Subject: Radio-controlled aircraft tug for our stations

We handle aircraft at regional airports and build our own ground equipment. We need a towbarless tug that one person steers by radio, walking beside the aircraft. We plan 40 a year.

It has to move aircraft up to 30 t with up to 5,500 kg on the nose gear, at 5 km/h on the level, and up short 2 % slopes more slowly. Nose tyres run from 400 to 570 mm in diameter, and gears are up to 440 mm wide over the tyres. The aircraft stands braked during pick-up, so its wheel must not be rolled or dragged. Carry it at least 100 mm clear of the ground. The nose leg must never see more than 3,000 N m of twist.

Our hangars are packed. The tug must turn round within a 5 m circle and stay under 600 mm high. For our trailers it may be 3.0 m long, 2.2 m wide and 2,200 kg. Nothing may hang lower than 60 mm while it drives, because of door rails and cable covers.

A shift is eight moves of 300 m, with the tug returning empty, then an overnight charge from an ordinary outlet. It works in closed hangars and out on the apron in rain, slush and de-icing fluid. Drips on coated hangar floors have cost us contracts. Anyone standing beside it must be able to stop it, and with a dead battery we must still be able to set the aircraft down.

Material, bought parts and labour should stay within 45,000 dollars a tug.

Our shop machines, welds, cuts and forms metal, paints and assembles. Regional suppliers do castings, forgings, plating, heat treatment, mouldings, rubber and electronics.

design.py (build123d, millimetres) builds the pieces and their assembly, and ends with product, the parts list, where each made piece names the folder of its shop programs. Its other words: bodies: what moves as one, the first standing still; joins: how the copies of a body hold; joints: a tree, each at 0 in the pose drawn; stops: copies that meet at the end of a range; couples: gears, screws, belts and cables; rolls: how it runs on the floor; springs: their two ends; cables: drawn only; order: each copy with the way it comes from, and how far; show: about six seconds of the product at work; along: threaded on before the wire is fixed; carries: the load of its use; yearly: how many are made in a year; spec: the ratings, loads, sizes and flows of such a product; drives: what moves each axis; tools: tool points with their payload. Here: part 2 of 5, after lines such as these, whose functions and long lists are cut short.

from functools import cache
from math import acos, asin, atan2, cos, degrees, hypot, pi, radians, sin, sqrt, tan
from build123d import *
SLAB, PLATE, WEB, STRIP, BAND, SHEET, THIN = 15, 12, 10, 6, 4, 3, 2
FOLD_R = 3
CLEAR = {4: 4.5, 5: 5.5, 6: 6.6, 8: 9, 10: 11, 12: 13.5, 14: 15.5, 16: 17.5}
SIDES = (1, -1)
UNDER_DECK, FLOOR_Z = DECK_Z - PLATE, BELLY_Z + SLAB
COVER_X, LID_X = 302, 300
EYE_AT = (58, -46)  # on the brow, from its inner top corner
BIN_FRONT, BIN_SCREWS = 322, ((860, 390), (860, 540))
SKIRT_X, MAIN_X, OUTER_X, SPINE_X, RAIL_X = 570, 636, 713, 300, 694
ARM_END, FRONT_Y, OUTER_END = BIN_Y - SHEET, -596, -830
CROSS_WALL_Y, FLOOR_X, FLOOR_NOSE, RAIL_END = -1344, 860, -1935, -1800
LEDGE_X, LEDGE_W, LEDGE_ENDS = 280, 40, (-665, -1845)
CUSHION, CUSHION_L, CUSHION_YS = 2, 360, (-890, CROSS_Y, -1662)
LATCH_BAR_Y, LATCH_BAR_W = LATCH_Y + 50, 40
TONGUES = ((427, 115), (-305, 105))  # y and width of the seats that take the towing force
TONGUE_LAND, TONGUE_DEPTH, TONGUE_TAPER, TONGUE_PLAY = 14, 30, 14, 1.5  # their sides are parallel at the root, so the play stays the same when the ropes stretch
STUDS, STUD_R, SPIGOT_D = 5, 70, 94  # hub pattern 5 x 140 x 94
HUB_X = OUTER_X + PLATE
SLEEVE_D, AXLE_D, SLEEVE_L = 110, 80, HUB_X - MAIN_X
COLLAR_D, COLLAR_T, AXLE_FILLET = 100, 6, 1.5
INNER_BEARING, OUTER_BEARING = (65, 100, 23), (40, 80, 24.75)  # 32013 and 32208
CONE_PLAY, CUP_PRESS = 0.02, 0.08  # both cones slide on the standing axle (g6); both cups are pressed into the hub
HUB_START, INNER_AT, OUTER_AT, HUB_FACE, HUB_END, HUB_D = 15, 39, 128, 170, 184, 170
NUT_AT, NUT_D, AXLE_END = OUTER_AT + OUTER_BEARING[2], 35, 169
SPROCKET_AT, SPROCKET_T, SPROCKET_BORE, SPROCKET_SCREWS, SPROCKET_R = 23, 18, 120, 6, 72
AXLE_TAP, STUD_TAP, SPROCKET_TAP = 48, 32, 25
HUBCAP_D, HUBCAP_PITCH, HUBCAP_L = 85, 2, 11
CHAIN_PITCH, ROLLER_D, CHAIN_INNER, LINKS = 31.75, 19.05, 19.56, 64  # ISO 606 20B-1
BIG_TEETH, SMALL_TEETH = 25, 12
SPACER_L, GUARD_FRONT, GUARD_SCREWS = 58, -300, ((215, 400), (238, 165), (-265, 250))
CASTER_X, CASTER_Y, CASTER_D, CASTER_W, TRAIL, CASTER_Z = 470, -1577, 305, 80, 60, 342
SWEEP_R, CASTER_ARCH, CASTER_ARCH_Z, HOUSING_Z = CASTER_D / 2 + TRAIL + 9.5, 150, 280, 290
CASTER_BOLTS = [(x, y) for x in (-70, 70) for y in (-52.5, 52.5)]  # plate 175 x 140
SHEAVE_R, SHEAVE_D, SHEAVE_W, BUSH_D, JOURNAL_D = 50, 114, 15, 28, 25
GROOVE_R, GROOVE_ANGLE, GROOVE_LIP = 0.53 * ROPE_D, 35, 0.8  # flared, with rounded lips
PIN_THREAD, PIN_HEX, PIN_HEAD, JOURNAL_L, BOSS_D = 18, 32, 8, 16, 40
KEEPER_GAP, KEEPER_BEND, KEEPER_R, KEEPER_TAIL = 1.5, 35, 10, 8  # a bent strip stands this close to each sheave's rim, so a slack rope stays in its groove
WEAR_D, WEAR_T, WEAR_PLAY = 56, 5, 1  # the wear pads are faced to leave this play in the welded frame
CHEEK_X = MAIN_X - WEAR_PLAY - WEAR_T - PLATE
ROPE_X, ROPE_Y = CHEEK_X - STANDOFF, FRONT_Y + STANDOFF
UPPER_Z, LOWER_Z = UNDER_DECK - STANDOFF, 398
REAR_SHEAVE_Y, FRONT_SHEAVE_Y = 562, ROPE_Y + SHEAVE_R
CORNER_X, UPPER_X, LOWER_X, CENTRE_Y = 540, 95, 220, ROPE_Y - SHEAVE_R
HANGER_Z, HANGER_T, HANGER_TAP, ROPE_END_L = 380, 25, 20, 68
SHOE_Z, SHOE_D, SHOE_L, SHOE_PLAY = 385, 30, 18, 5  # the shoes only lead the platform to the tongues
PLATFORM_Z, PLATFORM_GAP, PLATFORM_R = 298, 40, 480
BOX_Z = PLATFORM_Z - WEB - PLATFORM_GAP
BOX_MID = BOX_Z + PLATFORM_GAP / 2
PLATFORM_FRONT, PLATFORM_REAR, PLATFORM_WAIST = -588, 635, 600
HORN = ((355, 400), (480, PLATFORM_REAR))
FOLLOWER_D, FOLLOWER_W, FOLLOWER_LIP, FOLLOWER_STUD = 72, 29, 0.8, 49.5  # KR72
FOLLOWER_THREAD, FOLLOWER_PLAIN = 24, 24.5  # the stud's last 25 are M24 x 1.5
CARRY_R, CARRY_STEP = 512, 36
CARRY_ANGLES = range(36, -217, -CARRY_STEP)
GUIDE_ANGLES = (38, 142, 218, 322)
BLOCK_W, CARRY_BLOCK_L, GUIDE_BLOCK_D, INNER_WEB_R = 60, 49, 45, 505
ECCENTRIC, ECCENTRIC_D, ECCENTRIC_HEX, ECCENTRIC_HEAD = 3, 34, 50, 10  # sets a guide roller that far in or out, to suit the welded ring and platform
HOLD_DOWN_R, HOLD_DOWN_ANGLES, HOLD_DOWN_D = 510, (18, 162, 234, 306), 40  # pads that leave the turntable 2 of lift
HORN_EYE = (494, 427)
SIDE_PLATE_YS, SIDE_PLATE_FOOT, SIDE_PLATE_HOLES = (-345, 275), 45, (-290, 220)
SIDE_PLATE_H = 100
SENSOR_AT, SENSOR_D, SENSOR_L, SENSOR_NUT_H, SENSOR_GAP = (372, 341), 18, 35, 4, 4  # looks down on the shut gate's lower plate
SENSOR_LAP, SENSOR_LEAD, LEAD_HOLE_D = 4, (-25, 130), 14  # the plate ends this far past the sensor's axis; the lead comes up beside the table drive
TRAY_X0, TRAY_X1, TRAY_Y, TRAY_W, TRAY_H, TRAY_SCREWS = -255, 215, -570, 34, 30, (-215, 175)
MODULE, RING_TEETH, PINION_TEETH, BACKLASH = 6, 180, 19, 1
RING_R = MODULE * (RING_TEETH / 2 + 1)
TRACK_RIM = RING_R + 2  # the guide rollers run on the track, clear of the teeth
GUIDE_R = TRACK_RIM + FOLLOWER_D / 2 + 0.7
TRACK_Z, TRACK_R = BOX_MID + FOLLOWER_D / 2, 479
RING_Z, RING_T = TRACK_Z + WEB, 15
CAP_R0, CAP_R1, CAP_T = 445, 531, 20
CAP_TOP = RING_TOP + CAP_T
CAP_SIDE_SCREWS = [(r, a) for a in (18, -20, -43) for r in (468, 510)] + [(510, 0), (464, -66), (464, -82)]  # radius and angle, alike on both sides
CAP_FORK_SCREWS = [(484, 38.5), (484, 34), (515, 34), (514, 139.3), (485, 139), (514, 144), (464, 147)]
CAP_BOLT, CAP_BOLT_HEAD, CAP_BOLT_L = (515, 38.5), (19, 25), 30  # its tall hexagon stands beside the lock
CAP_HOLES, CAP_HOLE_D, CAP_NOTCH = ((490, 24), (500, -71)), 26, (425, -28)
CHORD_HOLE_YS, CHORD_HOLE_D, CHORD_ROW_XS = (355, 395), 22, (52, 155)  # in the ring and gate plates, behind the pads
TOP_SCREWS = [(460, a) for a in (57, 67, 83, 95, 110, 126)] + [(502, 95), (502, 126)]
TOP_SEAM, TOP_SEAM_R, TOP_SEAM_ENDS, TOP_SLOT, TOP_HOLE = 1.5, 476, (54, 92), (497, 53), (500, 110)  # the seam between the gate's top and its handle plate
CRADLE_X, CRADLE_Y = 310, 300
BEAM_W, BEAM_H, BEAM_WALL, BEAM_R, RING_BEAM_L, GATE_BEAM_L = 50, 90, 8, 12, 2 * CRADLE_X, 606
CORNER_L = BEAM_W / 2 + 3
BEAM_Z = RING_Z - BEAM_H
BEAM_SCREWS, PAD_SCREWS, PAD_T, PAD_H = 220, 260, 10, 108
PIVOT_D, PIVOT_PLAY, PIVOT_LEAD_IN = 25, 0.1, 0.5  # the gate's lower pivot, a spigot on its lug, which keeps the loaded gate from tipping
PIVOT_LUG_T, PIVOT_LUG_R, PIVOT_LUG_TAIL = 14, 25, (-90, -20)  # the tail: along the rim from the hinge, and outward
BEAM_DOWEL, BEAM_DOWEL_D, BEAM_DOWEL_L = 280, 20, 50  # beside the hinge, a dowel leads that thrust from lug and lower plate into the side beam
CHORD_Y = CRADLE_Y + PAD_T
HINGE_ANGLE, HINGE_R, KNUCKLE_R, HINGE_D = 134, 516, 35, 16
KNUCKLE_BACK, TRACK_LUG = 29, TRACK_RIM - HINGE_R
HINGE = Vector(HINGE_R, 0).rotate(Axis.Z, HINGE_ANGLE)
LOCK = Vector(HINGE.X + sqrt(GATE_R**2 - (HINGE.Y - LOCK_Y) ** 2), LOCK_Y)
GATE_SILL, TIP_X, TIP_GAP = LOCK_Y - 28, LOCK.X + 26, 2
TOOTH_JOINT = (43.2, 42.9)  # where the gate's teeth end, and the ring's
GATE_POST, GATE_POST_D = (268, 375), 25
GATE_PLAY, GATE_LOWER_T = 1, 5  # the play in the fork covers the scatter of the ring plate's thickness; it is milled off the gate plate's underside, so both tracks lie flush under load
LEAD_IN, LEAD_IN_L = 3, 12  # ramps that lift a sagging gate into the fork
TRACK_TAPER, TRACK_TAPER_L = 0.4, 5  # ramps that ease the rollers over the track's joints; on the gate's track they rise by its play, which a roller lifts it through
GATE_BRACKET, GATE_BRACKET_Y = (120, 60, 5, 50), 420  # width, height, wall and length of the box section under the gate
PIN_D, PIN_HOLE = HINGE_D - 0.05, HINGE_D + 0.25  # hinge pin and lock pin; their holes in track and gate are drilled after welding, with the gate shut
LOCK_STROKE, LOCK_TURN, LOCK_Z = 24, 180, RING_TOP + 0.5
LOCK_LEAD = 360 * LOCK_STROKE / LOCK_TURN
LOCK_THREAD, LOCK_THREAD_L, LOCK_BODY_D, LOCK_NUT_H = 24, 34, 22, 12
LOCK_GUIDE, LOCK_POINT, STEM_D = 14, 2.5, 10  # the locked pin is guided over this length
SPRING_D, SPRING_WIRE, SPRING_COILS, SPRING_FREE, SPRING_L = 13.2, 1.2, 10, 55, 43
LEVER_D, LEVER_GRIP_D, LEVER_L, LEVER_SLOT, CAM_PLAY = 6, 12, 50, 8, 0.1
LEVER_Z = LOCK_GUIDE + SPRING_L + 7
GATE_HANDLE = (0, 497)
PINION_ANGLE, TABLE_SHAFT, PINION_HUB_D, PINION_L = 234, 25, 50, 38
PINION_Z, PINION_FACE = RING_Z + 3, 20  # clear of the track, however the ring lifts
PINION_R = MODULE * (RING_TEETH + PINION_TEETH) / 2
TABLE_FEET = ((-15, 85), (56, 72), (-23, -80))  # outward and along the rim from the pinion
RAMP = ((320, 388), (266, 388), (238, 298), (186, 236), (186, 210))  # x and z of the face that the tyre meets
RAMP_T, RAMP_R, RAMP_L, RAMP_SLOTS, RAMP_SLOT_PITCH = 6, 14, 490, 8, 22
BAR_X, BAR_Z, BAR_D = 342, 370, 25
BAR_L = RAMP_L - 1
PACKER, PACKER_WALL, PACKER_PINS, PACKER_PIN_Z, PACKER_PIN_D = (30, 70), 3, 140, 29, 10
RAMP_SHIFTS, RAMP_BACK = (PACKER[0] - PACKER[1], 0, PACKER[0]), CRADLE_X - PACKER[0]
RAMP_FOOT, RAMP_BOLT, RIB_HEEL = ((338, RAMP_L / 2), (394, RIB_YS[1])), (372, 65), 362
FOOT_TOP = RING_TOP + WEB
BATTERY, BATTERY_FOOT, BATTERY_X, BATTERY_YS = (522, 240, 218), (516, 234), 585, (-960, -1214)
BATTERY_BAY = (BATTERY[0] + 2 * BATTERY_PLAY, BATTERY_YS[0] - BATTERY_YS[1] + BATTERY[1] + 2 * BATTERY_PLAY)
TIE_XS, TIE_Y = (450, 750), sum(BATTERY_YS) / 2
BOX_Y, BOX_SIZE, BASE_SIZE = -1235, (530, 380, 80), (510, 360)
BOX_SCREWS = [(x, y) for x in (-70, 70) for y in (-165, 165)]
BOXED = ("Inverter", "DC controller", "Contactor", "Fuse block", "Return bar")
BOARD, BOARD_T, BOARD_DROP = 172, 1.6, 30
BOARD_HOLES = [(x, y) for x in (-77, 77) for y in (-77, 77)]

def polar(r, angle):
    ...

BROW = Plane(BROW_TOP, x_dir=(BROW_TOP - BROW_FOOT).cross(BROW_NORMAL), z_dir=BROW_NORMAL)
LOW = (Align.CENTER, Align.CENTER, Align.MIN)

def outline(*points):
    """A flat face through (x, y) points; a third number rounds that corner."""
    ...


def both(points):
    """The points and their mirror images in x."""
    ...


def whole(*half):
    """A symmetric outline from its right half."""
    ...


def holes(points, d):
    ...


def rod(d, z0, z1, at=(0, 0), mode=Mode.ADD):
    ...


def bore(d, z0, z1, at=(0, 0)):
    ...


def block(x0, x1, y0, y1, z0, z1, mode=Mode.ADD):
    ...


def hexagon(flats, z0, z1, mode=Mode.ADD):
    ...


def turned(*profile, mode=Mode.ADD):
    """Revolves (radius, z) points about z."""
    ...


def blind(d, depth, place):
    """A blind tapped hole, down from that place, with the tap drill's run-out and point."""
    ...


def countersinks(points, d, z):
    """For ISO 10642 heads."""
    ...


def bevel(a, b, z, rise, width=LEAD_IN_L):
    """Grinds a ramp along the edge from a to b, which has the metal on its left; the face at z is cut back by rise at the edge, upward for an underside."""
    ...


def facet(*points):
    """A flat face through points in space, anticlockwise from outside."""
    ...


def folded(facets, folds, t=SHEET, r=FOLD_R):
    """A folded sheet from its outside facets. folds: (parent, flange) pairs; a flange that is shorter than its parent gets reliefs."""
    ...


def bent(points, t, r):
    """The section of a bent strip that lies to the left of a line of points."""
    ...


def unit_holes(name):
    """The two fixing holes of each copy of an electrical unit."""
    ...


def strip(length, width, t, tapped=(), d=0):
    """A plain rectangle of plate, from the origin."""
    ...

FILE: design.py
@cache
def make_cushion():
    return strip(LEDGE_W, CUSHION_L, CUSHION)


@cache
def make_battery_tray():
    """A frame on the floor round two batteries."""
    with BuildPart() as tray:
        with BuildSketch():
            RectangleRounded(BATTERY_BAY[0] + 20, BATTERY_BAY[1] + 13, 10)
            RectangleRounded(*BATTERY_BAY, 3, mode=Mode.SUBTRACT)
        extrude(amount=STRIP)
    return tray.part


@cache
def make_battery_packing():
    """Rubber between the tray and the batteries' feet, which takes up the scatter of their cases."""
    with BuildPart() as packing:
        with BuildSketch():
            RectangleRounded(BATTERY_BAY[0] - 0.5, BATTERY_BAY[1] - 0.5, 3)
            with Locations(*[(0, y - TIE_Y) for y in BATTERY_YS]):
                RectangleRounded(*BATTERY_FOOT, 8, mode=Mode.SUBTRACT)
            holes([(x - BATTERY_X, 0) for x in TIE_XS], CLEAR[10])
        extrude(amount=STRIP)
    return packing.part


@cache
def make_cross_wall():
    return strip(FLOOR_X - 15 - SPINE_X - WEB, CASTER_Z - FLOOR_Z, WEB)


@cache
def make_rail():
    y0 = CROSS_WALL_Y - WEB
    with BuildPart() as rail:
        extrude(outline((y0, FLOOR_Z), (y0, CASTER_Z), (CASTER_Y - 85, CASTER_Z, 20), (RAIL_END, 250, 20), (RAIL_END, FLOOR_Z)), amount=WEB)
    return rail.part


@cache
def make_caster_plate():  # roofs the caster from the cross wall forward; a corner is cut away for the ledge
    x0, x1, front = SPINE_X + WEB, RAIL_X + WEB, CASTER_Y - 75
    with BuildPart() as plate:
        with BuildSketch():
            add(outline((x0, CROSS_WALL_Y), (x0, CASTER_Y + 15), (x0 + 14, CASTER_Y), (x0 + 14, front), (x1, front), (x1, CROSS_WALL_Y)))
            holes([(CASTER_X + x, CASTER_Y + y) for x, y in CASTER_BOLTS], 12)
        extrude(amount=WEB)
    return plate.part


@cache
def make_wheel_housing():  # welded over a spine's arch, it keeps a caster's spray out of the bay
    """x = 0 is the spine's inner face."""
    depth, near, far, drop = SPINE_X - (CASTER_X - SWEEP_R - STRIP), 75, CASTER_ARCH + 14, Vector(0, 0, HOUSING_Z - FLOOR_Z)
    corners = [Vector(0, far), Vector(-depth, near), Vector(-depth, -near), Vector(0, -far)]
    at_spine, at_corner = BAND * (far - near) / depth, 3
    walls = []
    for a, b in zip(corners, corners[1:]):
        way = (b - a).normalized()
        a, b = a + way * (at_corner if a.X else at_spine), b - way * (at_corner if b.X else at_spine)
        walls.append(facet(a, a - drop, b - drop, b))
    with BuildPart() as housing:
        add(folded([facet(*corners), *walls], [(0, 1), (0, 2), (0, 3)], BAND, BAND))
    return housing.part


def make_sheave_shelf():
    return strip(2 * (SPINE_X - 11), 65, PLATE, [(SPINE_X - 11 + s * LOWER_X, 65 + CENTRE_Y - FRONT_Y) for s in SIDES], PIN_THREAD)


def make_latch_bar():
    return strip(2 * SPINE_X, LATCH_BAR_W, WEB)


@cache
def make_bin_shelf():
    return strip(160, 220, SLAB, [(x - HUB_X, y - 355) for x, y in BIN_SCREWS], 8)


@cache
def make_eye_lug():
    x0 = (SPINE_X + WEB - COVER_X - min(-SHEET * BROW.z_dir.X, -(SHEET + PLATE) * BROW.z_dir.X)) / BROW.x_dir.X
    with BuildPart() as lug:
        with BuildSketch():
            add(outline((x0, -110), (EYE_AT[0] + 30, EYE_AT[1] - 26, 20), (EYE_AT[0] + 30, -18, 15), (x0, -18)))
            holes([EYE_AT], 12)
        extrude(amount=PLATE)
    return lug.part


# Axles, hubs and chain drives; z points outward

INNER_SEAT, OUTER_SEAT = (INNER_BEARING[0] - CONE_PLAY) / 2, (OUTER_BEARING[0] - CONE_PLAY) / 2
INNER_BORE, OUTER_BORE = (INNER_BEARING[1] - CUP_PRESS) / 2, (OUTER_BEARING[1] - CUP_PRESS) / 2
AXLE_PROFILE = [(AXLE_D / 2 - 1, 1 - SLEEVE_L), (AXLE_D / 2 - 0.02, 2 - SLEEVE_L), (AXLE_D / 2 - 0.02, 0, AXLE_FILLET), (COLLAR_D / 2, 0), (COLLAR_D / 2, COLLAR_T - 1), (COLLAR_D / 2 - 1, COLLAR_T),
                (AXLE_D / 2, COLLAR_T, AXLE_FILLET), (AXLE_D / 2, INNER_AT - 1), (AXLE_D / 2 - 1, INNER_AT), (INNER_SEAT, INNER_AT, AXLE_FILLET), (INNER_SEAT, INNER_AT + INNER_BEARING[2] + 3),
                (OUTER_SEAT, OUTER_AT - 4), (OUTER_SEAT, NUT_AT - 4), (OUTER_SEAT - 1, NUT_AT - 3), (NUT_D / 2, NUT_AT - 3), (NUT_D / 2, AXLE_END - 1.5), (NUT_D / 2 - 1.5, AXLE_END)]
HUB_OUTSIDE = [(SPROCKET_BORE / 2 - 1, HUB_START), (SPROCKET_BORE / 2, HUB_START + 1), (SPROCKET_BORE / 2, SPROCKET_AT + SPROCKET_T), (HUB_D / 2 - 1, SPROCKET_AT + SPROCKET_T), (HUB_D / 2, SPROCKET_AT + SPROCKET_T + 1),
               (HUB_D / 2, HUB_FACE - 1), (HUB_D / 2 - 1, HUB_FACE), (SPIGOT_D / 2, HUB_FACE), (SPIGOT_D / 2, HUB_END - 1), (SPIGOT_D / 2 - 1, HUB_END)]
HUB_RELIEF = HUB_END - HUBCAP_L - 3
HUB_INSIDE = [(INNER_BORE + 1, HUB_START), (INNER_BORE, HUB_START + 1), (INNER_BORE, INNER_AT + INNER_BEARING[2]), (45, INNER_AT + INNER_BEARING[2]), (35, INNER_AT + INNER_BEARING[2] + 10),
              (35, OUTER_AT), (OUTER_BORE, OUTER_AT), (OUTER_BORE, HUB_RELIEF - 1), (OUTER_BORE + 1, HUB_RELIEF)]
HUB_MOUTH = [(HUBCAP_D / 2 + 0.2, HUB_RELIEF), (HUBCAP_D / 2 + 0.2, HUB_RELIEF + 3), (HUBCAP_D / 2, HUB_RELIEF + 3), (HUBCAP_D / 2, HUB_END - 0.5), (HUBCAP_D / 2 + 0.5, HUB_END)]
STUD_POINTS = [polar(STUD_R, 90 + 360 * k / STUDS) for k in range(STUDS)]
SPROCKET_POINTS = [polar(SPROCKET_R, 360 * k / SPROCKET_SCREWS) for k in range(SPROCKET_SCREWS)]


def bushing(outer, inner, length, edge=0.5):
    """The section of a plain sleeve with broken edges: its outside and its bore."""
    return ([(outer / 2 - edge, 0), (outer / 2, edge), (outer / 2, length - edge), (outer / 2 - edge, length)],
            [(inner / 2 + edge, 0), (inner / 2, edge), (inner / 2, length - edge), (inner / 2 + edge, length)])


def sleeve(outside, inside):
    with BuildPart() as piece:
        turned(*outside, *inside[::-1])
    return piece.part


SLEEVE_SECTION = bushing(SLEEVE_D, AXLE_D, SLEEVE_L, 2)
SPACER_SECTION = bushing(25, CLEAR[10], SPACER_L)
SHOE_SECTION = bushing(SHOE_D, CLEAR[12], SHOE_L)
WEAR_SECTION = bushing(WEAR_D, CLEAR[12], WEAR_T)


@cache
def make_axle_sleeve():
    return sleeve(*SLEEVE_SECTION)


@cache
def make_spacer():
    return sleeve(*SPACER_SECTION)


@cache
def make_guide_shoe():
    return sleeve(*SHOE_SECTION)


@cache
def make_wear_pad():
    return sleeve(*WEAR_SECTION)


@cache
def make_stub_axle():
    with BuildPart() as axle:
        turned((0, AXLE_PROFILE[0][1]), *AXLE_PROFILE, (0, AXLE_END))
        blind(20, AXLE_TAP, Location((0, 0, AXLE_PROFILE[0][1]), (180, 0, 0)))
    return axle.part


@cache
def make_axle_washer():
    with BuildPart() as washer:
        rod(COLLAR_D, 0, WEB)
        bore(20.5, 0, WEB)
    return washer.part


@cache
def make_hub():
    with BuildPart() as hub:
        turned(*HUB_OUTSIDE, *HUB_MOUTH[::-1], *HUB_INSIDE[::-1])
        for at in STUD_POINTS:
            blind(16, STUD_TAP, Location((*at, HUB_FACE)))
        for at in SPROCKET_POINTS:
            blind(12, SPROCKET_TAP, Location((*at, SPROCKET_AT + SPROCKET_T), (180, 0, 0)))
    return hub.part


def pitch_radius(teeth):
    return CHAIN_PITCH / 2 / sin(pi / teeth)


def sprocket(teeth):
    """An ISO 606 tooth form, with a roller seat on +x."""
    r, seat, step = pitch_radius(teeth), 0.505 * ROLLER_D, 360 / teeth
    half, tip = 60 - 45 / teeth, r * cos(pi / teeth) + 0.5 * ROLLER_D
    foot, crest = Vector(r, 0) + Vector(*polar(seat, 180 - half)), Vector(*polar(tip, step / 2 - degrees(1.6 / tip)))
    flip = lambda p: Vector(p.X, -p.Y)
    with BuildSketch() as wheel:
        with BuildLine():
            for k in range(teeth):
                a, b, c, d, e = (p.rotate(Axis.Z, k * step) for p in (flip(crest), flip(foot), Vector(r - seat, 0), foot, crest))
                Line(a, b)
                ThreePointArc(b, c, d)
                Polyline(d, e, flip(crest).rotate(Axis.Z, (k + 1) * step))
        make_face()
    return wheel.sketch


@cache
def make_wheel_sprocket(thickness=SPROCKET_T):
    with BuildPart() as wheel:
        with BuildSketch():
            add(sprocket(BIG_TEETH))
            holes([(0, 0)], SPROCKET_BORE + 0.3)
            holes(SPROCKET_POINTS, CLEAR[12])
        extrude(amount=thickness)
    return wheel.part


# The lift

PIN_TOP = WEB + JOURNAL_L
SKIRT_NUT_H = 9
PIN_SHANK, LONG_SHANK = ([(PIN_THREAD / 2 - 1.2, -reach), (PIN_THREAD / 2, 1.2 - reach), (PIN_THREAD / 2, WEB - 3), (PIN_THREAD / 2 - 1.1, WEB - 3), (PIN_THREAD / 2 - 1.1, WEB)] for reach in (PLATE - 0.2, PLATE + BAND + SKIRT_NUT_H + 2))
PIN_JOURNAL = [(JOURNAL_D / 2 - 0.4, WEB), (JOURNAL_D / 2 - 0.02, WEB + 0.4), (JOURNAL_D / 2 - 0.02, PIN_TOP)]
GROOVE_APEX = SHEAVE_R - GROOVE_R / sin(radians(GROOVE_ANGLE / 2))
GROOVE_MOUTH = (SHEAVE_D / 2 - GROOVE_APEX) * tan(radians(GROOVE_ANGLE / 2))


@cache
def make_sheave_boss():
    """A welded disc that lengthens a plate's thread."""
    return ring(PIN_THREAD, BOSS_D, WEB)


@cache
def make_rope_hanger():
    """Hangs under the deck and takes a rope's end in its foot, which is y = 0; the rear rope runs over its toe."""
    top, foot = UNDER_DECK - HANGER_Z, UPPER_Z - HANGER_Z - 9
    with BuildPart() as hanger:
        extrude(outline((-13, 0, 2), (14, 0, 2), (14, top), (-1, top), (-1, foot, 3), (-13, foot, 2)), amount=HANGER_T)
        blind(12, HANGER_TAP, Location((0, 0, HANGER_T / 2), (90, 0, 0)))
    return hanger.part


@cache
def make_rope_keeper():
    """Three facets round a sheave's rim, the middle one facing +x."""
    r = SHEAVE_D / 2 + KEEPER_GAP + BAND
    corner, end = polar(r / cos(radians(KEEPER_BEND / 2)), KEEPER_BEND / 2), Vector(r, KEEPER_TAIL).rotate(Axis.Z, KEEPER_BEND)
    with BuildPart() as keeper:
        extrude(bent([(end.X, -end.Y), (corner[0], -corner[1]), corner, (end.X, end.Y)], BAND, KEEPER_R), amount=PIN_TOP)
    return keeper.part


def sheave_pin(shank_profile):
    """Its shoulder is drawn tight on the boss; z = 0 is the face of the plate under the boss."""
    with BuildPart() as pin:
        turned((0, shank_profile[0][1]), *shank_profile, *PIN_JOURNAL, (0, PIN_TOP))
        hexagon(PIN_HEX, PIN_TOP, PIN_TOP + PIN_HEAD)
    return pin.part


@cache
def make_sheave_pin():
    return sheave_pin(PIN_SHANK)


@cache
def make_skirt_pin():
    """It reaches through the skirt, and takes a lock nut in the well."""
    return sheave_pin(LONG_SHANK)


@cache
def make_sheave():
    (outside, inside), middle = bushing(SHEAVE_D, BUSH_D, SHEAVE_W), SHEAVE_W / 2
    groove = [(SHEAVE_D / 2, middle - GROOVE_MOUTH, GROOVE_LIP), (GROOVE_APEX, middle, GROOVE_R), (SHEAVE_D / 2, middle + GROOVE_MOUTH, GROOVE_LIP)]
    with BuildPart() as sheave:
        turned(*outside[:2], *groove, *outside[2:], *inside[::-1])
    return sheave.part


# The platform

PINION_AT = Rot(0, 0, PINION_ANGLE) * Pos(PINION_R, 0)
FOOT_POINTS = [tuple((PINION_AT * Pos(*at)).position)[:2] for at in TABLE_FEET]
GUIDES = [Rot(0, 0, a + 90) * Pos(0, -GUIDE_R) for a in GUIDE_ANGLES]
GUIDE_POINTS = [(at * Pos(ECCENTRIC, 0)).position for at in GUIDES]  # the sleeves stand at the middle of their range
LEAD_HOLE = (PINION_AT * Pos(*SENSOR_LEAD)).position
NOTCH_X, NOTCH_Y = ROPE_X - 45, SHEAVE_D / 2 + 3
FRONT_NOTCH = (ROPE_X - SHEAVE_R - 38, FRONT_Y + PIN_TOP + 7)  # clears the sheaves on the front wall
FRONT_NOTCH_R, NOTCH_R = 15, 20  # the platform's front corners twist under load, so their notches are well rounded
BRIDGE_Y = INNER_WEB_R - WEB / 2 - 2  # the inner edge of the narrow bridge between the two front rollers
SEAT_HALF, SEAT_R, SEAT_SLANT = 42, 60, 30  # beyond each of them the edge runs out into the bore


def bridge_relief():
    """The bridge bends under the load and as the guide rollers spread the horns, so its rollers have open seats instead of notches."""
    lean = CARRY_STEP / 2
    inner = (CARRY_R - BRIDGE_Y * cos(radians(lean))) / sin(radians(lean))
    outer = Vector(SEAT_HALF, -CARRY_R).rotate(Axis.Z, lean)
    end = outer + Vector(*polar(150, lean + SEAT_SLANT))
    return whole((inner, -BRIDGE_Y, SEAT_R), (outer.X, outer.Y, SEAT_R), (end.X, end.Y))


def horseshoe():
    with BuildSketch() as plate:
        rear, front = REAR_SHEAVE_Y - NOTCH_Y, FRONT_SHEAVE_Y + NOTCH_Y
        add(whole((FRONT_NOTCH[0], PLATFORM_FRONT, 6), (*FRONT_NOTCH, FRONT_NOTCH_R), (NOTCH_X, FRONT_NOTCH[1], 6), (NOTCH_X, front, NOTCH_R), (CHEEK_X, front), (CHEEK_X, FRONT_SHEAVE_Y + 200), (PLATFORM_WAIST, FRONT_SHEAVE_Y + 300, 100),
                  (PLATFORM_WAIST, REAR_SHEAVE_Y - 300, 100), (CHEEK_X, REAR_SHEAVE_Y - 200), (CHEEK_X, rear), (NOTCH_X, rear, 6), (NOTCH_X, PLATFORM_REAR, 6), (*HORN[1], 25), (*HORN[0], 25), (HORN[0][0], 0)))
        holes([(0, 0)], 2 * PLATFORM_R)
        add(bridge_relief(), mode=Mode.SUBTRACT)
        with Locations(*[Rot(0, 0, a) * Pos(CARRY_R - 30, 0) for a in CARRY_ANGLES if abs(a + 90) > CARRY_STEP]):
            RectangleRounded(60, FOLLOWER_D + 5, 8, mode=Mode.SUBTRACT)
        holes(GUIDE_POINTS, ECCENTRIC_D + 1)
    return plate.sketch


def make_platform_top():
    with BuildPart() as top:
        with BuildSketch():
            add(horseshoe())
            for y, width in TONGUES:
                with Locations(*both([(SKIRT_X + PLATE / 2, y)])):
                    Rectangle(PLATE + 6, width + TONGUE_PLAY, mode=Mode.SUBTRACT)
            holes(FOOT_POINTS, 10)
            holes([HORN_EYE], 8)
            holes([LEAD_HOLE], LEAD_HOLE_D)
            holes([(x, TRAY_Y) for x in TRAY_SCREWS], 5)
        extrude(amount=WEB)
    return top.part


def make_platform_bottom():
    with BuildPart() as bottom:
        with BuildSketch():
            add(horseshoe())
            holes([SENSOR_AT], SENSOR_D)
        extrude(amount=WEB)
    return bottom.part


@cache
def make_side_plate():
    """Stands on the platform over a side web, and rises behind the skirt."""
    (front, rear), toe = SIDE_PLATE_YS, 4
    with BuildPart() as plate:
        with BuildSketch():
            add(outline((front - SIDE_PLATE_FOOT, 0), (rear + SIDE_PLATE_FOOT, 0), (rear + SIDE_PLATE_FOOT, toe), (rear, toe, 40), (rear, SIDE_PLATE_H, 40),
                        (front, SIDE_PLATE_H, 40), (front, toe, 40), (front - SIDE_PLATE_FOOT, toe)))
            holes([(y, SIDE_PLATE_H - 45) for y in SIDE_PLATE_HOLES], 10)
        extrude(amount=WEB)
    return plate.part


@cache
def make_hold_down_pad():
    with BuildPart() as pad:
        rod(HOLD_DOWN_D, 0, PLATE)
    return pad.part

def make_cable_tray():  # the slack of the table motor's cable lies in it, clear of teeth, ropes and wall
    half = TRAY_W / 2
    with BuildPart() as tray:
        extrude(Plane.YZ.offset(TRAY_X0) * bent([(-half, TRAY_H), (-half, 0), (half, 0), (half, TRAY_H)], THIN, FOLD_R), amount=TRAY_X1 - TRAY_X0, dir=(1, 0, 0))
        for x in TRAY_SCREWS:
            bore(CLEAR[5], 0, THIN, (x, 0))
    return tray.part


def follower_block(depth, length, d):
    with BuildPart() as piece:
        Box(BLOCK_W, depth, length, align=LOW)
        bore(d, 0, length)
    return piece.part


@cache
def make_roller_block():
    return follower_block(PLATFORM_GAP, CARRY_BLOCK_L, FOLLOWER_THREAD)


@cache
def make_guide_block():
    return follower_block(GUIDE_BLOCK_D, PLATFORM_GAP, ECCENTRIC_D)


ECCENTRIC_L = PLATFORM_GAP + 2 * WEB - 1
ECCENTRIC_PLAIN = FOLLOWER_PLAIN + 1
ECCENTRIC_SHANK = [(ECCENTRIC_D / 2 - 0.55, ECCENTRIC_L), (ECCENTRIC_D / 2 - 0.05, ECCENTRIC_L - 0.5), (ECCENTRIC_D / 2 - 0.05, 0)]


@cache
def make_eccentric_sleeve():
    """Its head lies under the platform, where a spanner sets the roller; the roller's stud draws the head tight."""
    with BuildPart() as piece:
        turned((0, ECCENTRIC_L), *ECCENTRIC_SHANK, (0, 0))
        hexagon(ECCENTRIC_HEX, -ECCENTRIC_HEAD, 0)
        bore(FOLLOWER_THREAD, -ECCENTRIC_HEAD, ECCENTRIC_L, (-ECCENTRIC, 0))
    return piece.part


def inner_web_half(y):
    """From the middle of an inner web to a roller block, y further out than the web's centre line."""
    return ((INNER_WEB_R + y) * sin(radians(CARRY_STEP / 2)) - BLOCK_W / 2) / cos(radians(CARRY_STEP / 2))


@cache
def make_inner_web():  # closes the platform's box section between two roller blocks
    with BuildPart() as web:
        extrude(whole(*[(inner_web_half(y), y) for y in (-WEB / 2, WEB / 2)]), amount=PLATFORM_GAP / 2, both=True)
    return web.part


SIDE_WEB = (PLATFORM_WAIST - 13, FRONT_SHEAVE_Y + NOTCH_Y + 5, REAR_SHEAVE_Y - NOTCH_Y - 5)
HORN_WEB_L, FRONT_WEB_X = 245, FRONT_NOTCH[0] - 10


@cache
def make_side_web():
    return strip(SIDE_WEB[2] - SIDE_WEB[1], PLATFORM_GAP, WEB)


def make_front_web():
    return strip(2 * FRONT_WEB_X, PLATFORM_GAP, WEB)


@cache
def make_horn_web():
    return strip(HORN_WEB_L, PLATFORM_GAP, WEB, [(HORN_WEB_L - 60, PLATFORM_GAP / 2)], 18)


@cache
def make_end_web():
    return strip(CHEEK_X + PLATE - HORN[1][0] - 8, PLATFORM_GAP, WEB, [(85, PLATFORM_GAP / 2)], 18)


@cache
def make_cheek():
    """Carries a corner sheave and, higher up, a guide shoe; x runs from the sheave toward the axle."""
    low, foot = BOX_Z - WEB, BOX_MID - SHEAVE_D / 2 - KEEPER_GAP - BAND - 1.5
    with BuildPart() as cheek:
        with BuildSketch():
            add(outline((-NOTCH_Y, foot, 12), (50, foot, 12), (90, low, 20), (190, low, 6), (190, PLATFORM_Z, 6), (75, PLATFORM_Z, 25), (28, SHOE_Z + 19, 18), (-28, SHOE_Z + 19, 18), (-NOTCH_Y, PLATFORM_Z + 10, 40)))
            holes([(0, BOX_MID)], PIN_THREAD)
            holes([(0, SHOE_Z)], 12)
        extrude(amount=PLATE)
    return cheek.part


# The turntable and its gate

def half_tooth(teeth, r, backlash):
    """Half the angle that an involute tooth fills at radius r."""
    pitch, pressure = MODULE * teeth / 2, radians(20)
    lean = acos(min(pitch * cos(pressure) / r, 1))
    return degrees((pi * MODULE / 2 - backlash) / 2 / pitch + tan(pressure) - pressure - tan(lean) + lean)


def root_fillet(teeth, backlash):
    """The curve that the rounded tip of a hob leaves at a tooth's root, as radii and half angles."""
    pitch, nose, pressure = MODULE * teeth / 2, 0.3 * MODULE, radians(20)
    depth = 1.25 * MODULE - nose
    side = (pi * MODULE / 2 + backlash) / 2 - depth * tan(pressure) - nose / cos(pressure)
    points = []
    for lean in map(radians, (0, 20, 38, 52, 62, 68)):
        x, y = pitch - depth - nose * cos(lean), depth * tan(lean) + nose * sin(lean)
        points.append((hypot(x, y), 180 / teeth - degrees(atan2(y, x) - (depth * tan(lean) - side) / pitch)))
    return points


def gear(teeth, backlash, hobbed=False):
    """Involute teeth, with a tooth on +x; the nearly straight flank of a large wheel is one arc."""
    pitch = MODULE * teeth / 2
    radii = [pitch + MODULE * k for k in ((-0.45, -0.25, 0, 0.3, 0.65, 1) if hobbed else (-1.25, 0, 1))]
    flank = (root_fillet(teeth, backlash) if hobbed else []) + [(r, half_tooth(teeth, r, backlash)) for r in radii]
    sides = [[[Vector(*polar(r, 360 * k / teeth + s * half)) for r, half in flank] for s in SIDES] for k in range(teeth)]
    edges = []
    for (ahead, back), (_, following) in zip(sides, sides[1:] + sides[:1]):
        edges += [Edge.make_spline(side) if hobbed else Edge.make_three_point_arc(*side) for side in (back, ahead)]
        edges += [Edge.make_line(back[-1], ahead[-1]), Edge.make_line(ahead[0], following[0])]
    wheel = Face(Wire.combine(edges)[0])
    return wheel if wheel.normal_at().Z > 0 else -wheel


@cache
def toothed_disc():
    return gear(RING_TEETH, BACKLASH)


def at_hinge(s, q):
    """A point s along the rim from the hinge toward the gate, and q outward."""
    return tuple(HINGE + Vector(q, -s).rotate(Axis.Z, HINGE_ANGLE))[:2]


def hinge_line(s, y):
    """Where the line that lies s along the rim from the hinge crosses y."""
    x0, y0 = at_hinge(s, 0)
    return x0 + (y - y0) / tan(radians(HINGE_ANGLE)), y


def gate_room(start, gap, end):
    """The part of a layer that belongs to the gate, from start along the rim at the hinge to x = end; gap widens it."""
    far = RING_R + 60
    return outline(hinge_line(start, CHORD_Y - gap), (end, CHORD_Y - gap), (end, far), (at_hinge(start, 120)[0], far), at_hinge(start, 120))


def tip_edge(x, angle):
    """The joint between the gate's tip and the ring: along y, then out between two teeth."""
    return [(x, x * tan(radians(angle))), polar(RING_R + 20, angle), (x, RING_R + 60)]


def ring_layer(rim, back, knuckle=0):
    """A layer of the ring: the rim less the cradle and the gate. At the hinge it ends back along the rim, with a hollow for the gate's knuckle."""
    with BuildSketch() as layer:
        add(rim)
        add(outline((-CRADLE_X, -CHORD_Y, 6), (CRADLE_X, -CHORD_Y, 6), (CRADLE_X, GATE_SILL), (-CRADLE_X, GATE_SILL)), mode=Mode.SUBTRACT)
        add(outline(hinge_line(-back, 250), (0, 250), (0, RING_R + 60), at_hinge(-back, 150)), mode=Mode.SUBTRACT)
        add(outline((0, GATE_SILL), (TIP_X + TIP_GAP, GATE_SILL), *tip_edge(TIP_X + TIP_GAP, TOOTH_JOINT[1]), (0, RING_R + 60)), mode=Mode.SUBTRACT)
        if knuckle:
            holes([HINGE], 2 * knuckle)
    return layer.sketch


def gate_layer(rim, knuckle):
    """The knuckle is flattened, so that its joint lies between two whole teeth; the tip reaches on past the lock pin."""
    with BuildSketch() as layer:
        add(gate_room(0, 0, GATE_TIP[0][0]))
        add(outline(GATE_TIP[0], (TIP_X, GATE_SILL, 6), *tip_edge(TIP_X, TOOTH_JOINT[0]), (GATE_TIP[0][0], RING_R + 60)))
        with Locations(HINGE):
            Circle(knuckle)
        add(outline(at_hinge(-KNUCKLE_BACK, -60), at_hinge(-KNUCKLE_BACK, 60), at_hinge(-60, 0)), mode=Mode.SUBTRACT)
        add(rim, mode=Mode.INTERSECT)
    return layer.sketch


def fork(inner, outer, lug):
    """A ring above or below the toothed plate, whose ends reach over the gate's knuckle and tip."""
    with BuildSketch() as ring:
        Circle(outer)
        Circle(inner, mode=Mode.SUBTRACT)
        add(gate_room(lug, 60, LOCK.X - lug), mode=Mode.SUBTRACT)
        add(outline(at_hinge(0, 0), at_hinge(60, 0), at_hinge(60, 60), at_hinge(0, 60)), mode=Mode.SUBTRACT)
        with Locations(HINGE, LOCK):
            Circle(lug - 0.2)
        Circle(outer, mode=Mode.INTERSECT)
    return ring.sketch


def gate_band(inner, outer, lug, gap=3):
    """The gate's share of such a ring; gap: at the hinge."""
    with BuildSketch() as band:
        Circle(outer)
        Circle(inner, mode=Mode.SUBTRACT)
        add(gate_room(lug + gap, 0, LOCK.X - lug - 3), mode=Mode.INTERSECT)
        add(outline((0, 0), (LOCK.X, 0), (LOCK.X, GATE_SILL), (0, GATE_SILL)), mode=Mode.SUBTRACT)
    return band.sketch


CAP_POINTS, TOP_POINTS = both([polar(*p) for p in CAP_SIDE_SCREWS]) + [polar(*p) for p in CAP_FORK_SCREWS], [polar(*p) for p in TOP_SCREWS]
RAMP_POINTS = [(RAMP_BOLT[0], s * RAMP_BOLT[1]) for s in SIDES]
LOWER_POINTS = [(s * (CRADLE_X + BEAM_W / 2), d * BEAM_SCREWS) for s in SIDES for d in SIDES] + both([(BEAM_SCREWS, -CHORD_Y - BEAM_W / 2)])
LOWER_DOWEL_AT = (-CRADLE_X - BEAM_W / 2, BEAM_DOWEL)  # reamed through lug, plate and beam together, with the gate shut
CAP_LUG, DOWEL_PRESS, DOWEL_BORE = 24, 0.03, BEAM_DOWEL_D + 0.03
PIVOT_LUG_Z = BEAM_Z - STRIP - PIVOT_LUG_T
HINGE_SET = Plane((HINGE.X, HINGE.Y, CAP_T / 2), z_dir=HINGE).location
TOP_SLOT_AT, TOP_SLOT_L = Rot(0, 0, TOP_SLOT[1]) * Pos(TOP_SLOT[0], 0) * Rot(0, 0, 110), 26
SLOT_SCREW = (TOP_SLOT_AT * Pos(-TOP_SLOT_L / 2, 0)).position
TRACK_JOINT = 1
# Edges that are ground to a ramp: (from, to), the metal on the left
RING_TRACK_ENDS = ((at_hinge(TRACK_LUG, -60), at_hinge(TRACK_LUG, 40)), ((LOCK.X - TRACK_LUG, 450), (LOCK.X - TRACK_LUG, 320)))
GATE_TRACK_ENDS = ((at_hinge(TRACK_LUG + TRACK_JOINT, 40), at_hinge(TRACK_LUG + TRACK_JOINT, -60)), ((LOCK.X - TRACK_LUG - 3, 320), (LOCK.X - TRACK_LUG - 3, 450)))
TRACK_CORNER = (polar(TRACK_RIM + 2.5, 43.5), polar(TRACK_RIM + 2.5, 54))
GATE_TIP = ((CRADLE_X - 6, GATE_SILL), (TIP_X + 5, GATE_SILL))
FORK_REACH = TRACK_LUG + 1
# Where the gate plate lies in the forks: each patch begins with its shoulder, which has the patch on its left
FORK_PATCHES = ([at_hinge(s, q) for s, q in ((FORK_REACH, -125), (FORK_REACH, 50), (-50, 50), (-50, -125))],
                [(LOCK.X - FORK_REACH, CAP_R0), (LOCK.X - FORK_REACH, CHORD_Y), (TIP_X + 20, CHORD_Y), (TIP_X + 20, CAP_R0)])


def make_ring_plate():
    with BuildPart() as ring:
        with BuildSketch():
            add(ring_layer(toothed_disc(), KNUCKLE_BACK + 1.2, KNUCKLE_R + 0.5))
            holes([*CAP_POINTS, polar(*CAP_BOLT)], 10)
            holes(both([(x + shift, y) for x, y in RAMP_POINTS for shift in RAMP_SHIFTS]), 16)
            holes([(0, -y) for y in (*CHORD_HOLE_YS, CAP_R0 - 5)], CHORD_HOLE_D)
            holes(both([(x, 10 - CHORD_HOLE_YS[0]) for x in CHORD_ROW_XS]), 9)
            holes(both([(CAP_NOTCH[0] - 25, CAP_NOTCH[1])]), 35)
        extrude(amount=RING_T)
    return ring.part


def make_gate_plate(ground=True):
    with BuildPart() as gate:
        with BuildSketch():
            add(gate_layer(toothed_disc(), KNUCKLE_R))
            holes([LOCK], PIN_HOLE)
            holes([HINGE], HINGE_D + 2)
            holes([*TOP_POINTS, SLOT_SCREW, GATE_HANDLE], 10)
            holes([(0, y) for y in CHORD_HOLE_YS], CHORD_HOLE_D)
        extrude(amount=RING_T)
        if ground:
            for patch in FORK_PATCHES:
                extrude(outline(*patch), amount=GATE_PLAY, mode=Mode.SUBTRACT)
            bevel(*GATE_TIP, 0, LEAD_IN)
            bevel(*GATE_TIP, RING_T, -LEAD_IN / 2)
    return gate.part


def make_ring_track(ground=True):
    with BuildPart() as track:
        with BuildSketch():
            add(fork(TRACK_R, TRACK_RIM, TRACK_LUG))
            holes([HINGE, LOCK], PIN_HOLE)
        extrude(amount=WEB)
        if ground:
            bevel(*TRACK_CORNER, WEB, -LEAD_IN)
            for edge in RING_TRACK_ENDS:
                bevel(*edge, 0, TRACK_TAPER, TRACK_TAPER_L)
    return track.part


def make_gate_track(ground=True):
    with BuildPart() as track:
        extrude(gate_band(TRACK_R, TRACK_RIM, TRACK_LUG, TRACK_JOINT), amount=WEB)
        if ground:
            for edge in GATE_TRACK_ENDS:
                bevel(*edge, 0, GATE_PLAY, TRACK_TAPER_L)
    return track.part


def make_ring_cap():
    with BuildPart() as cap:
        with BuildSketch():
            add(fork(CAP_R0, CAP_R1, CAP_LUG))
            holes([HINGE], HINGE_D)
            holes([LOCK], LOCK_THREAD)
            holes([polar(*CAP_BOLT)], 10.5)
            holes([polar(*at) for at in CAP_HOLES], CAP_HOLE_D)
            holes(both([CAP_NOTCH]), 76)
            holes([(0, 5 - CAP_R0)], 44)
        extrude(amount=CAP_T)
        countersinks(CAP_POINTS, 10, CAP_T)
        with Locations(HINGE_SET):
            bore(6, 0, CAP_LUG)
    return cap.part


def handle_plate_room(gap):
    """The outer part of the gate's top from the handle to the lock, and all its width at the lock; gap widens it."""
    (tab, end), r = TOP_SEAM_ENDS, TOP_SEAM_R - gap
    tab, end = (angle + degrees(gap / TOP_SEAM_R) for angle in (tab, end))
    with BuildSketch() as room:
        add(outline((0, 0), polar(2 * RING_R, 30), polar(2 * RING_R, end)))
        Circle(r, mode=Mode.SUBTRACT)
        add(outline((0, 0), polar(RING_R, 30), polar(RING_R, tab)))
    return room.sketch


def make_gate_top():
    with BuildPart() as top:
        with BuildSketch():
            add(gate_band(CAP_R0, CAP_R1, CAP_LUG))
            add(handle_plate_room(TOP_SEAM), mode=Mode.SUBTRACT)
            fillet(vertices(), 4)
            holes([polar(*TOP_HOLE)], 16)
            holes([polar(CAP_R1, TOP_HOLE[1]), polar(CAP_R0, 89)], 18)
        extrude(amount=SLAB)
        countersinks(TOP_POINTS, 10, SLAB)
    return top.part


def make_handle_plate():  # screwed fast to the gate
    with BuildPart() as plate:
        with BuildSketch():
            add(gate_band(CAP_R0, CAP_R1, CAP_LUG))
            add(handle_plate_room(0), mode=Mode.INTERSECT)
            fillet(vertices(), 4)
            holes([GATE_HANDLE], 10.5)
            with Locations(TOP_SLOT_AT):
                SlotCenterToCenter(TOP_SLOT_L, 12, mode=Mode.SUBTRACT)
        extrude(amount=SLAB)
    return plate.part


def make_gate_bracket():
    width, height, wall, length = GATE_BRACKET
    with BuildPart() as bracket:
        with BuildSketch():
            RectangleRounded(width, height, 2 * wall)
            RectangleRounded(width - 2 * wall, height - 2 * wall, wall, mode=Mode.SUBTRACT)
        extrude(amount=length)
    return bracket.part


def make_gate_post():
    with BuildPart() as post_:
        rod(GATE_POST_D, 0, BEAM_H)
    return post_.part


def plain_disc():
    with BuildSketch() as disc:
        Circle(CAP_R1 + 5)
    return disc.sketch


def make_ring_lower_plate():
    with BuildPart() as plate:
        with BuildSketch():
            add(ring_layer(plain_disc(), 22, KNUCKLE_R + 3))
            holes(LOWER_POINTS, CLEAR[8])
            holes([LOWER_DOWEL_AT], DOWEL_BORE)
        extrude(amount=STRIP)
    return plate.part


def make_gate_lower_plate():
    with BuildPart() as plate:
        with BuildSketch():
            add(gate_layer(plain_disc(), KNUCKLE_R))
            with Locations(HINGE):  # a whole eye round the pivot
                Circle(KNUCKLE_R)
            fillet(vertices().sort_by_distance(HINGE)[:2], 6)
            add(outline((CRADLE_X, CHORD_Y), (TIP_X + 5, CHORD_Y), (TIP_X + 5, SENSOR_AT[1] - SENSOR_LAP), (CRADLE_X, SENSOR_AT[1] - SENSOR_LAP)), mode=Mode.SUBTRACT)
            holes([HINGE], PIVOT_D)
        extrude(amount=GATE_LOWER_T)
    return plate.part


def make_pivot_lug(milled=True):  # carries the gate's lower pivot, and holds the lower dowel upright
    with BuildPart() as lug:
        with BuildSketch():
            add(outline(at_hinge(0, 0), at_hinge(*PIVOT_LUG_TAIL), LOWER_DOWEL_AT))
            offset(amount=PIVOT_LUG_R)
            holes([LOWER_DOWEL_AT], DOWEL_BORE)
        extrude(amount=PIVOT_LUG_T if milled else PIVOT_LUG_T + STRIP)
        if milled:
            rod(PIVOT_D - PIVOT_PLAY, PIVOT_LUG_T, PIVOT_LUG_T + STRIP, at_hinge(0, 0))
            chamfer(lug.edges().sort_by(Axis.Z)[-1], PIVOT_LEAD_IN)
    return lug.part


def beam(length, pad_screws=False, floor_screws=True, packer_pins=False):
    """Box section along x; its face toward the cradle is y = 0."""
    with BuildPart() as tube:
        with BuildSketch(Plane.YZ):
            with Locations((BEAM_W / 2, BEAM_H / 2)):
                RectangleRounded(BEAM_W, BEAM_H, BEAM_R)
                RectangleRounded(BEAM_W - 2 * BEAM_WALL, BEAM_H - 2 * BEAM_WALL, BEAM_R - BEAM_WALL, mode=Mode.SUBTRACT)
        extrude(amount=length / 2, both=True)
        for s in SIDES:
            if floor_screws:
                bore(8, 0, BEAM_WALL, (s * BEAM_SCREWS, BEAM_W / 2))
            if pad_screws:
                with Locations(Location((s * PAD_SCREWS, 0, BEAM_H / 2), (-90, 0, 0))):
                    bore(8, 0, BEAM_WALL)
            if packer_pins:
                with Locations(Location((s * PACKER_PINS, 0, PACKER_PIN_Z), (-90, 0, 0))):
                    bore(PACKER_PIN_D - DOWEL_PRESS, 0, BEAM_WALL)
    return tube.part


@cache
def make_side_beam():
    with BuildPart() as side:
        add(beam(RING_BEAM_L, packer_pins=True))
        bore(BEAM_DOWEL_D - DOWEL_PRESS, 0, BEAM_WALL, (BEAM_DOWEL, BEAM_W / 2))  # both beams are alike; the left one takes the dowel
    return side.part


def make_front_beam():
    return beam(RING_BEAM_L, pad_screws=True)


def make_gate_beam():
    return beam(GATE_BEAM_L, pad_screws=True, floor_screws=False)


@cache
def make_beam_corner():  # joins two beams inside the platform's bore
    half = BEAM_W / 2
    with BuildPart() as corner:
        extrude(outline((0, -half), (CORNER_L - half, -half), (CORNER_L + half, half), (0, half)), amount=BEAM_H / 2, both=True)
    return corner.part


@cache
def make_beam_pad():
    with BuildPart() as pad:
        with BuildSketch():
            with Locations((0, PAD_H / 2 - BEAM_H / 2 + 1)):
                RectangleRounded(2 * PAD_SCREWS + 40, PAD_H, 6)
        extrude(amount=PAD_T)
        countersinks(both([(PAD_SCREWS, 0)]), 8, PAD_T)
    return pad.part


HINGE_HEX, HINGE_HEAD = 30, 16
HINGE_SHANK = [(PIN_D / 2 - 1, TRACK_Z + 0.5 - CAP_TOP), (PIN_D / 2, TRACK_Z + 1.5 - CAP_TOP), (PIN_D / 2, -2), (PIN_D / 2 - 0.3, -2), (PIN_D / 2 - 0.3, 0)]
# The lock's z = 0 is the foot of its sleeve, and its lever points along x
LOCK_TOP, STEM_TOP, SPRING_TOP = LEVER_Z + LOCK_STROKE, LEVER_Z + 7, LOCK_GUIDE + SPRING_L
LOCK_NOSE = [(PIN_D / 2 - LOCK_POINT, -LOCK_STROKE), (PIN_D / 2, LOCK_POINT - LOCK_STROKE), (PIN_D / 2, LOCK_GUIDE - 0.5), (PIN_D / 2 - 0.5, LOCK_GUIDE)]
LOCK_STEM = [(STEM_D / 2 - 0.1, LOCK_GUIDE, 0.5), (STEM_D / 2 - 0.1, STEM_TOP - 0.5), (STEM_D / 2 - 0.6, STEM_TOP)]
LOCK_OUTSIDE = [(LOCK_THREAD / 2 - 1, 0), (LOCK_THREAD / 2, 1), (LOCK_THREAD / 2, LOCK_THREAD_L - 1), (LOCK_BODY_D / 2, LOCK_THREAD_L), (LOCK_BODY_D / 2, LOCK_TOP - 0.5), (LOCK_BODY_D / 2 - 0.5, LOCK_TOP)]
SPRING_BORE = 14
LOCK_INSIDE = [(HINGE_D / 2 + 0.5, 0), (HINGE_D / 2 + 0.02, 0.5), (HINGE_D / 2 + 0.02, LOCK_GUIDE + LOCK_STROKE), (SPRING_BORE / 2, LOCK_GUIDE + LOCK_STROKE), (SPRING_BORE / 2, SPRING_TOP),
               (STEM_D / 2, SPRING_TOP), (STEM_D / 2, LOCK_TOP)]
CAM_START, CAM_END = 20, 230
LEVER_PROFILE = [(LEVER_D / 2 - 0.5, -4), (LEVER_D / 2, -3.5), (LEVER_D / 2, LOCK_BODY_D / 2 + 2), (LEVER_GRIP_D / 2 - 1, LOCK_BODY_D / 2 + 2), (LEVER_GRIP_D / 2, LOCK_BODY_D / 2 + 3),
                 (LEVER_GRIP_D / 2, LEVER_L - 2), (LEVER_GRIP_D / 2 - 2, LEVER_L)]


def make_hinge_pin():
    with BuildPart() as pin:
        turned((0, HINGE_SHANK[0][1]), *HINGE_SHANK, (0, 0))
        hexagon(HINGE_HEX, 0, HINGE_HEAD)
    return pin.part


def make_lock_pin():
    with BuildPart() as pin:
        turned((0, -LOCK_STROKE), *LOCK_NOSE, *LOCK_STEM, (0, STEM_TOP))
        with Locations(Location((0, 0, LEVER_Z), (0, 90, 0))):
            bore(LEVER_D - DOWEL_PRESS, -STEM_D, STEM_D)
    return pin.part


def cam_drop(r):
    """How far the cam lies below the lever's axis at radius r; the round lever touches the slope ahead of its axis."""
    return CAM_PLAY + max(sqrt((LEVER_D / 2) ** 2 - t**2) + LOCK_LEAD / (2 * pi) * asin(t / r) for t in (k * LEVER_D / 200 for k in range(100)))


def make_lock_sleeve():
    """Screwed into the cap. The locked lever lies in a slot, from which a helical cam rises."""
    radii = [STEM_D / 2 - 0.5 + k for k in range(8)]
    with BuildSketch(Plane.XZ) as section:
        with BuildLine():
            face = Spline(*[(r, -cam_drop(r)) for r in radii])
            Polyline(face @ 1, (radii[-1], LOCK_STROKE + 2), (radii[0], LOCK_STROKE + 2), face @ 0)
        make_face()
    with BuildLine() as path:
        Helix(LOCK_LEAD, LOCK_LEAD * (CAM_END - CAM_START) / 360, radii[3])
    cam = sweep(section.sketch, path.line, is_frenet=True)
    with BuildPart() as body:
        turned(*LOCK_OUTSIDE, *LOCK_INSIDE[::-1])
        block(0, LOCK_BODY_D, -LEVER_SLOT / 2, LEVER_SLOT / 2, LEVER_Z - LEVER_D / 2, LOCK_TOP, Mode.SUBTRACT)
        add(Pos(0, 0, LEVER_Z + LOCK_LEAD * CAM_START / 360) * Rot(0, 0, CAM_START) * cam, mode=Mode.SUBTRACT)
    return body.part


def make_lock_spring():
    return ring(SPRING_D - 2 * SPRING_WIRE, SPRING_D, SPRING_L)


def make_lock_lever():
    """Pressed through the pin's stem, whose axis is z = 0."""
    with BuildPart() as lever:
        turned((0, LEVER_PROFILE[0][1]), *LEVER_PROFILE, (0, LEVER_L))
    return lever.part


PINION_BACKLASH, PINION_KEY = 0.1, (8, 15.8)  # DIN 6885, 8 x 7
PINION_SET_Z = 29


def make_pinion():
    with BuildPart() as pinion:
        extrude(gear(PINION_TEETH, PINION_BACKLASH, hobbed=True), amount=PINION_FACE)
        rod(PINION_HUB_D, 0, PINION_L)
        bore(TABLE_SHAFT, 0, PINION_L)
        block(0, PINION_KEY[1], -PINION_KEY[0] / 2, PINION_KEY[0] / 2, 0, PINION_L, Mode.SUBTRACT)
        with Locations(Location((0, 0, PINION_SET_Z), (0, 90, 0))):
            bore(6, 0, PINION_HUB_D)
    return pinion.part


def make_pinion_guard():
    (inner, outer), (near, far), depth = (-55, 72), (-100, 104), Vector(0, 0, SPACER_L - 2)
    with BuildSketch() as top:
        add(outline((inner, near), (outer, near), (outer, far - 20), (outer - 32, far), (inner, far)))
        holes([(0, 0)], PINION_HUB_D + 4)
        holes(TABLE_FEET, CLEAR[10])
    edges = (((inner, near), (outer - 6, near)), ((outer, near + 6), (outer, 52)), ((outer - 32, far), (inner, far)))
    walls = [facet(Vector(a), Vector(a) - depth, Vector(b) - depth, Vector(b)) for a, b in edges]
    with BuildPart() as guard:
        add(folded([top.sketch.face(), *walls], [(0, 1), (0, 2), (0, 3)], THIN))
    return guard.part


@cache
def make_ramp():
    rows = [s * (50 + k * RAMP_SLOT_PITCH) for s in SIDES for k in range(RAMP_SLOTS)]
    face = lambda k: Plane((RAMP[k][0], 0, RAMP[k][1]), x_dir=(RAMP[k + 1][0] - RAMP[k][0], 0, RAMP[k + 1][1] - RAMP[k][1]), z_dir=(RAMP[k + 1][1] - RAMP[k][1], 0, RAMP[k][0] - RAMP[k + 1][0]))
    with BuildPart() as ramp:
        extrude(Plane.XZ * bent(RAMP, RAMP_T, RAMP_R), amount=RAMP_L / 2, both=True)
        for k, start, end in ((0, 28, 60), (1, -6, 30), (2, 16, 60)):  # grip slots; the upper row runs through the bend
            with BuildSketch(face(k)):
                with Locations(*[((start + end) / 2, y) for y in (*rows, 0)]):
                    RectangleRounded(end - start, 10, 3)
            extrude(amount=12, both=True, mode=Mode.SUBTRACT)
        extrude(face(1) * outline((44, -4), (62, -4), (62, -11), (78, 0), (62, 11), (62, 4), (44, 4)), amount=12, both=True, mode=Mode.SUBTRACT)  # marks the middle
    return ramp.part


def under_ramp(k):
    """The corner of the ramp's underside at its kth bend."""
    a, p, b = (Vector(*q) for q in RAMP[k - 1:k + 2])
    m, n = (Vector(-w.Y, w.X).normalized() for w in (p - a, b - p))
    return tuple(p + (m + n) * (RAMP_T / (1 + m.dot(n))))[:2]


def ramp_support(*head):
    """A plate under the ramp that leans on the packer and stands on the foot; head: its outline above the foot."""
    return outline(*head, (*under_ramp(1), RAMP_R + 1), (*under_ramp(2), RAMP_R + RAMP_T - 1), (*under_ramp(3), RAMP_R + 1), (under_ramp(3)[0], 218), (230, 218, 10), (RAMP_BACK, BEAM_Z + 4, 10), (RAMP_BACK, FOOT_TOP))


@cache
def make_ramp_cheek():
    """Its eye passes over the cap when the ramp is set out."""
    (edge, top), heel, toe, under = RAMP[0], BAR_X + 20, RAMP_FOOT[0][0] - 2, CAP_TOP + 2
    with BuildPart() as cheek:
        with BuildSketch():
            add(ramp_support((toe, FOOT_TOP), (toe, under), (heel, under, 18), (heel, top, 18), (edge + 1, top), (edge + 1, top - RAMP_T)))
            holes([(BAR_X, BAR_Z)], BAR_D + 0.8)
        extrude(amount=WEB)
    return cheek.part


@cache
def make_ramp_rib():
    (edge, top), room = RAMP[0], BAR_D / 2 + 3
    with BuildPart() as rib:
        extrude(ramp_support((RIB_HEEL, FOOT_TOP), (RIB_HEEL, FOOT_TOP + 4), (BAR_X - room, BAR_Z - room, 8), (BAR_X - room, top - 2 * RAMP_T), (edge, top - RAMP_T)), amount=WEB)
    return rib.part


@cache
def make_ramp_foot():
    """Lies on the ring plate, inside the cap."""
    half = [(RAMP_BACK, RAMP_L / 2), *RAMP_FOOT]
    with BuildPart() as foot:
        with BuildSketch():
            add(outline(*half, *[(x, -y) for x, y in half[::-1]]))
            holes(RAMP_POINTS, CLEAR[16])
        extrude(amount=WEB)
    return foot.part


PACKER_Z = PACKER_PIN_Z + (PACKER[1] - PACKER[0]) / 2


@cache
def make_ramp_packer():
    """Box section along x; it hangs on two dowels in a side beam's face, which is y = 0, by its wide side or by its narrow one."""
    thick, wide = PACKER
    with BuildPart() as packer:
        with BuildSketch(Plane.YZ):
            with Locations((-thick / 2, PACKER_Z)):
                RectangleRounded(thick, wide, 2 * PACKER_WALL)
                RectangleRounded(thick - 2 * PACKER_WALL, wide - 2 * PACKER_WALL, PACKER_WALL, mode=Mode.SUBTRACT)
        extrude(amount=RAMP_L / 2, both=True)
        for s in SIDES:
            with Locations(Location((s * PACKER_PINS, 0, PACKER_PIN_Z), (90, 0, 0)), Location((s * PACKER_PINS, -thick / 2, PACKER_Z + wide / 2), (180, 0, 0))):
                bore(PACKER_PIN_D + 0.5, 0, PACKER_WALL)
    return packer.part


BAR_TAP = 21


@cache
def make_cross_bar():
    with BuildPart() as bar:
        rod(BAR_D, -BAR_L / 2, BAR_L / 2)
        blind(12, BAR_TAP, Pos(0, 0, BAR_L / 2))
        blind(12, BAR_TAP, Location((0, 0, -BAR_L / 2), (180, 0, 0)))
    return bar.part


# Supply and control

@cache
def make_battery_clamp():
    with BuildPart() as clamp:
        with BuildSketch():
            RectangleRounded(TIE_XS[1] - TIE_XS[0] + 60, 70, 8)
            holes(both([((TIE_XS[1] - TIE_XS[0]) / 2, 0)]), CLEAR[10])
        extrude(amount=STRIP)
    return clamp.part


def make_control_box():
    x, y, h = BOX_SIZE[0] / 2, BOX_SIZE[1] / 2, BOX_SIZE[2]
    with BuildSketch() as floor:
        Rectangle(*BOX_SIZE[:2])
        holes(BOX_SCREWS, CLEAR[8])
    back = FOLD_R + THIN + 1
    walls = [facet(*[Vector(u, -v, z).rotate(Axis.Z, 90 * k) for u, z in ((back - w, 0), (w - back, 0), (w - back, h), (back - w, h))]) for k, (w, v) in enumerate(((x, y), (y, x)) * 2)]
    with BuildPart() as box:
        add(folded([-floor.sketch.face(), *walls], [(0, k) for k in range(1, 5)], THIN))
    return box.part


def make_control_plate():
    with BuildPart() as plate:
        with BuildSketch():
            RectangleRounded(*BASE_SIZE, 8)
            holes(BOX_SCREWS, CLEAR[8])
            holes([(x, y - BOX_Y) for name in BOXED for x, y in unit_holes(name)], 6)
        extrude(amount=WEB)
    return plate.part


def make_control_board():
    with BuildPart() as board:
        with BuildSketch():
            RectangleRounded(BOARD, BOARD, 4)
            holes(BOARD_HOLES, 4.3)
        extrude(amount=BOARD_T)
    return board.part
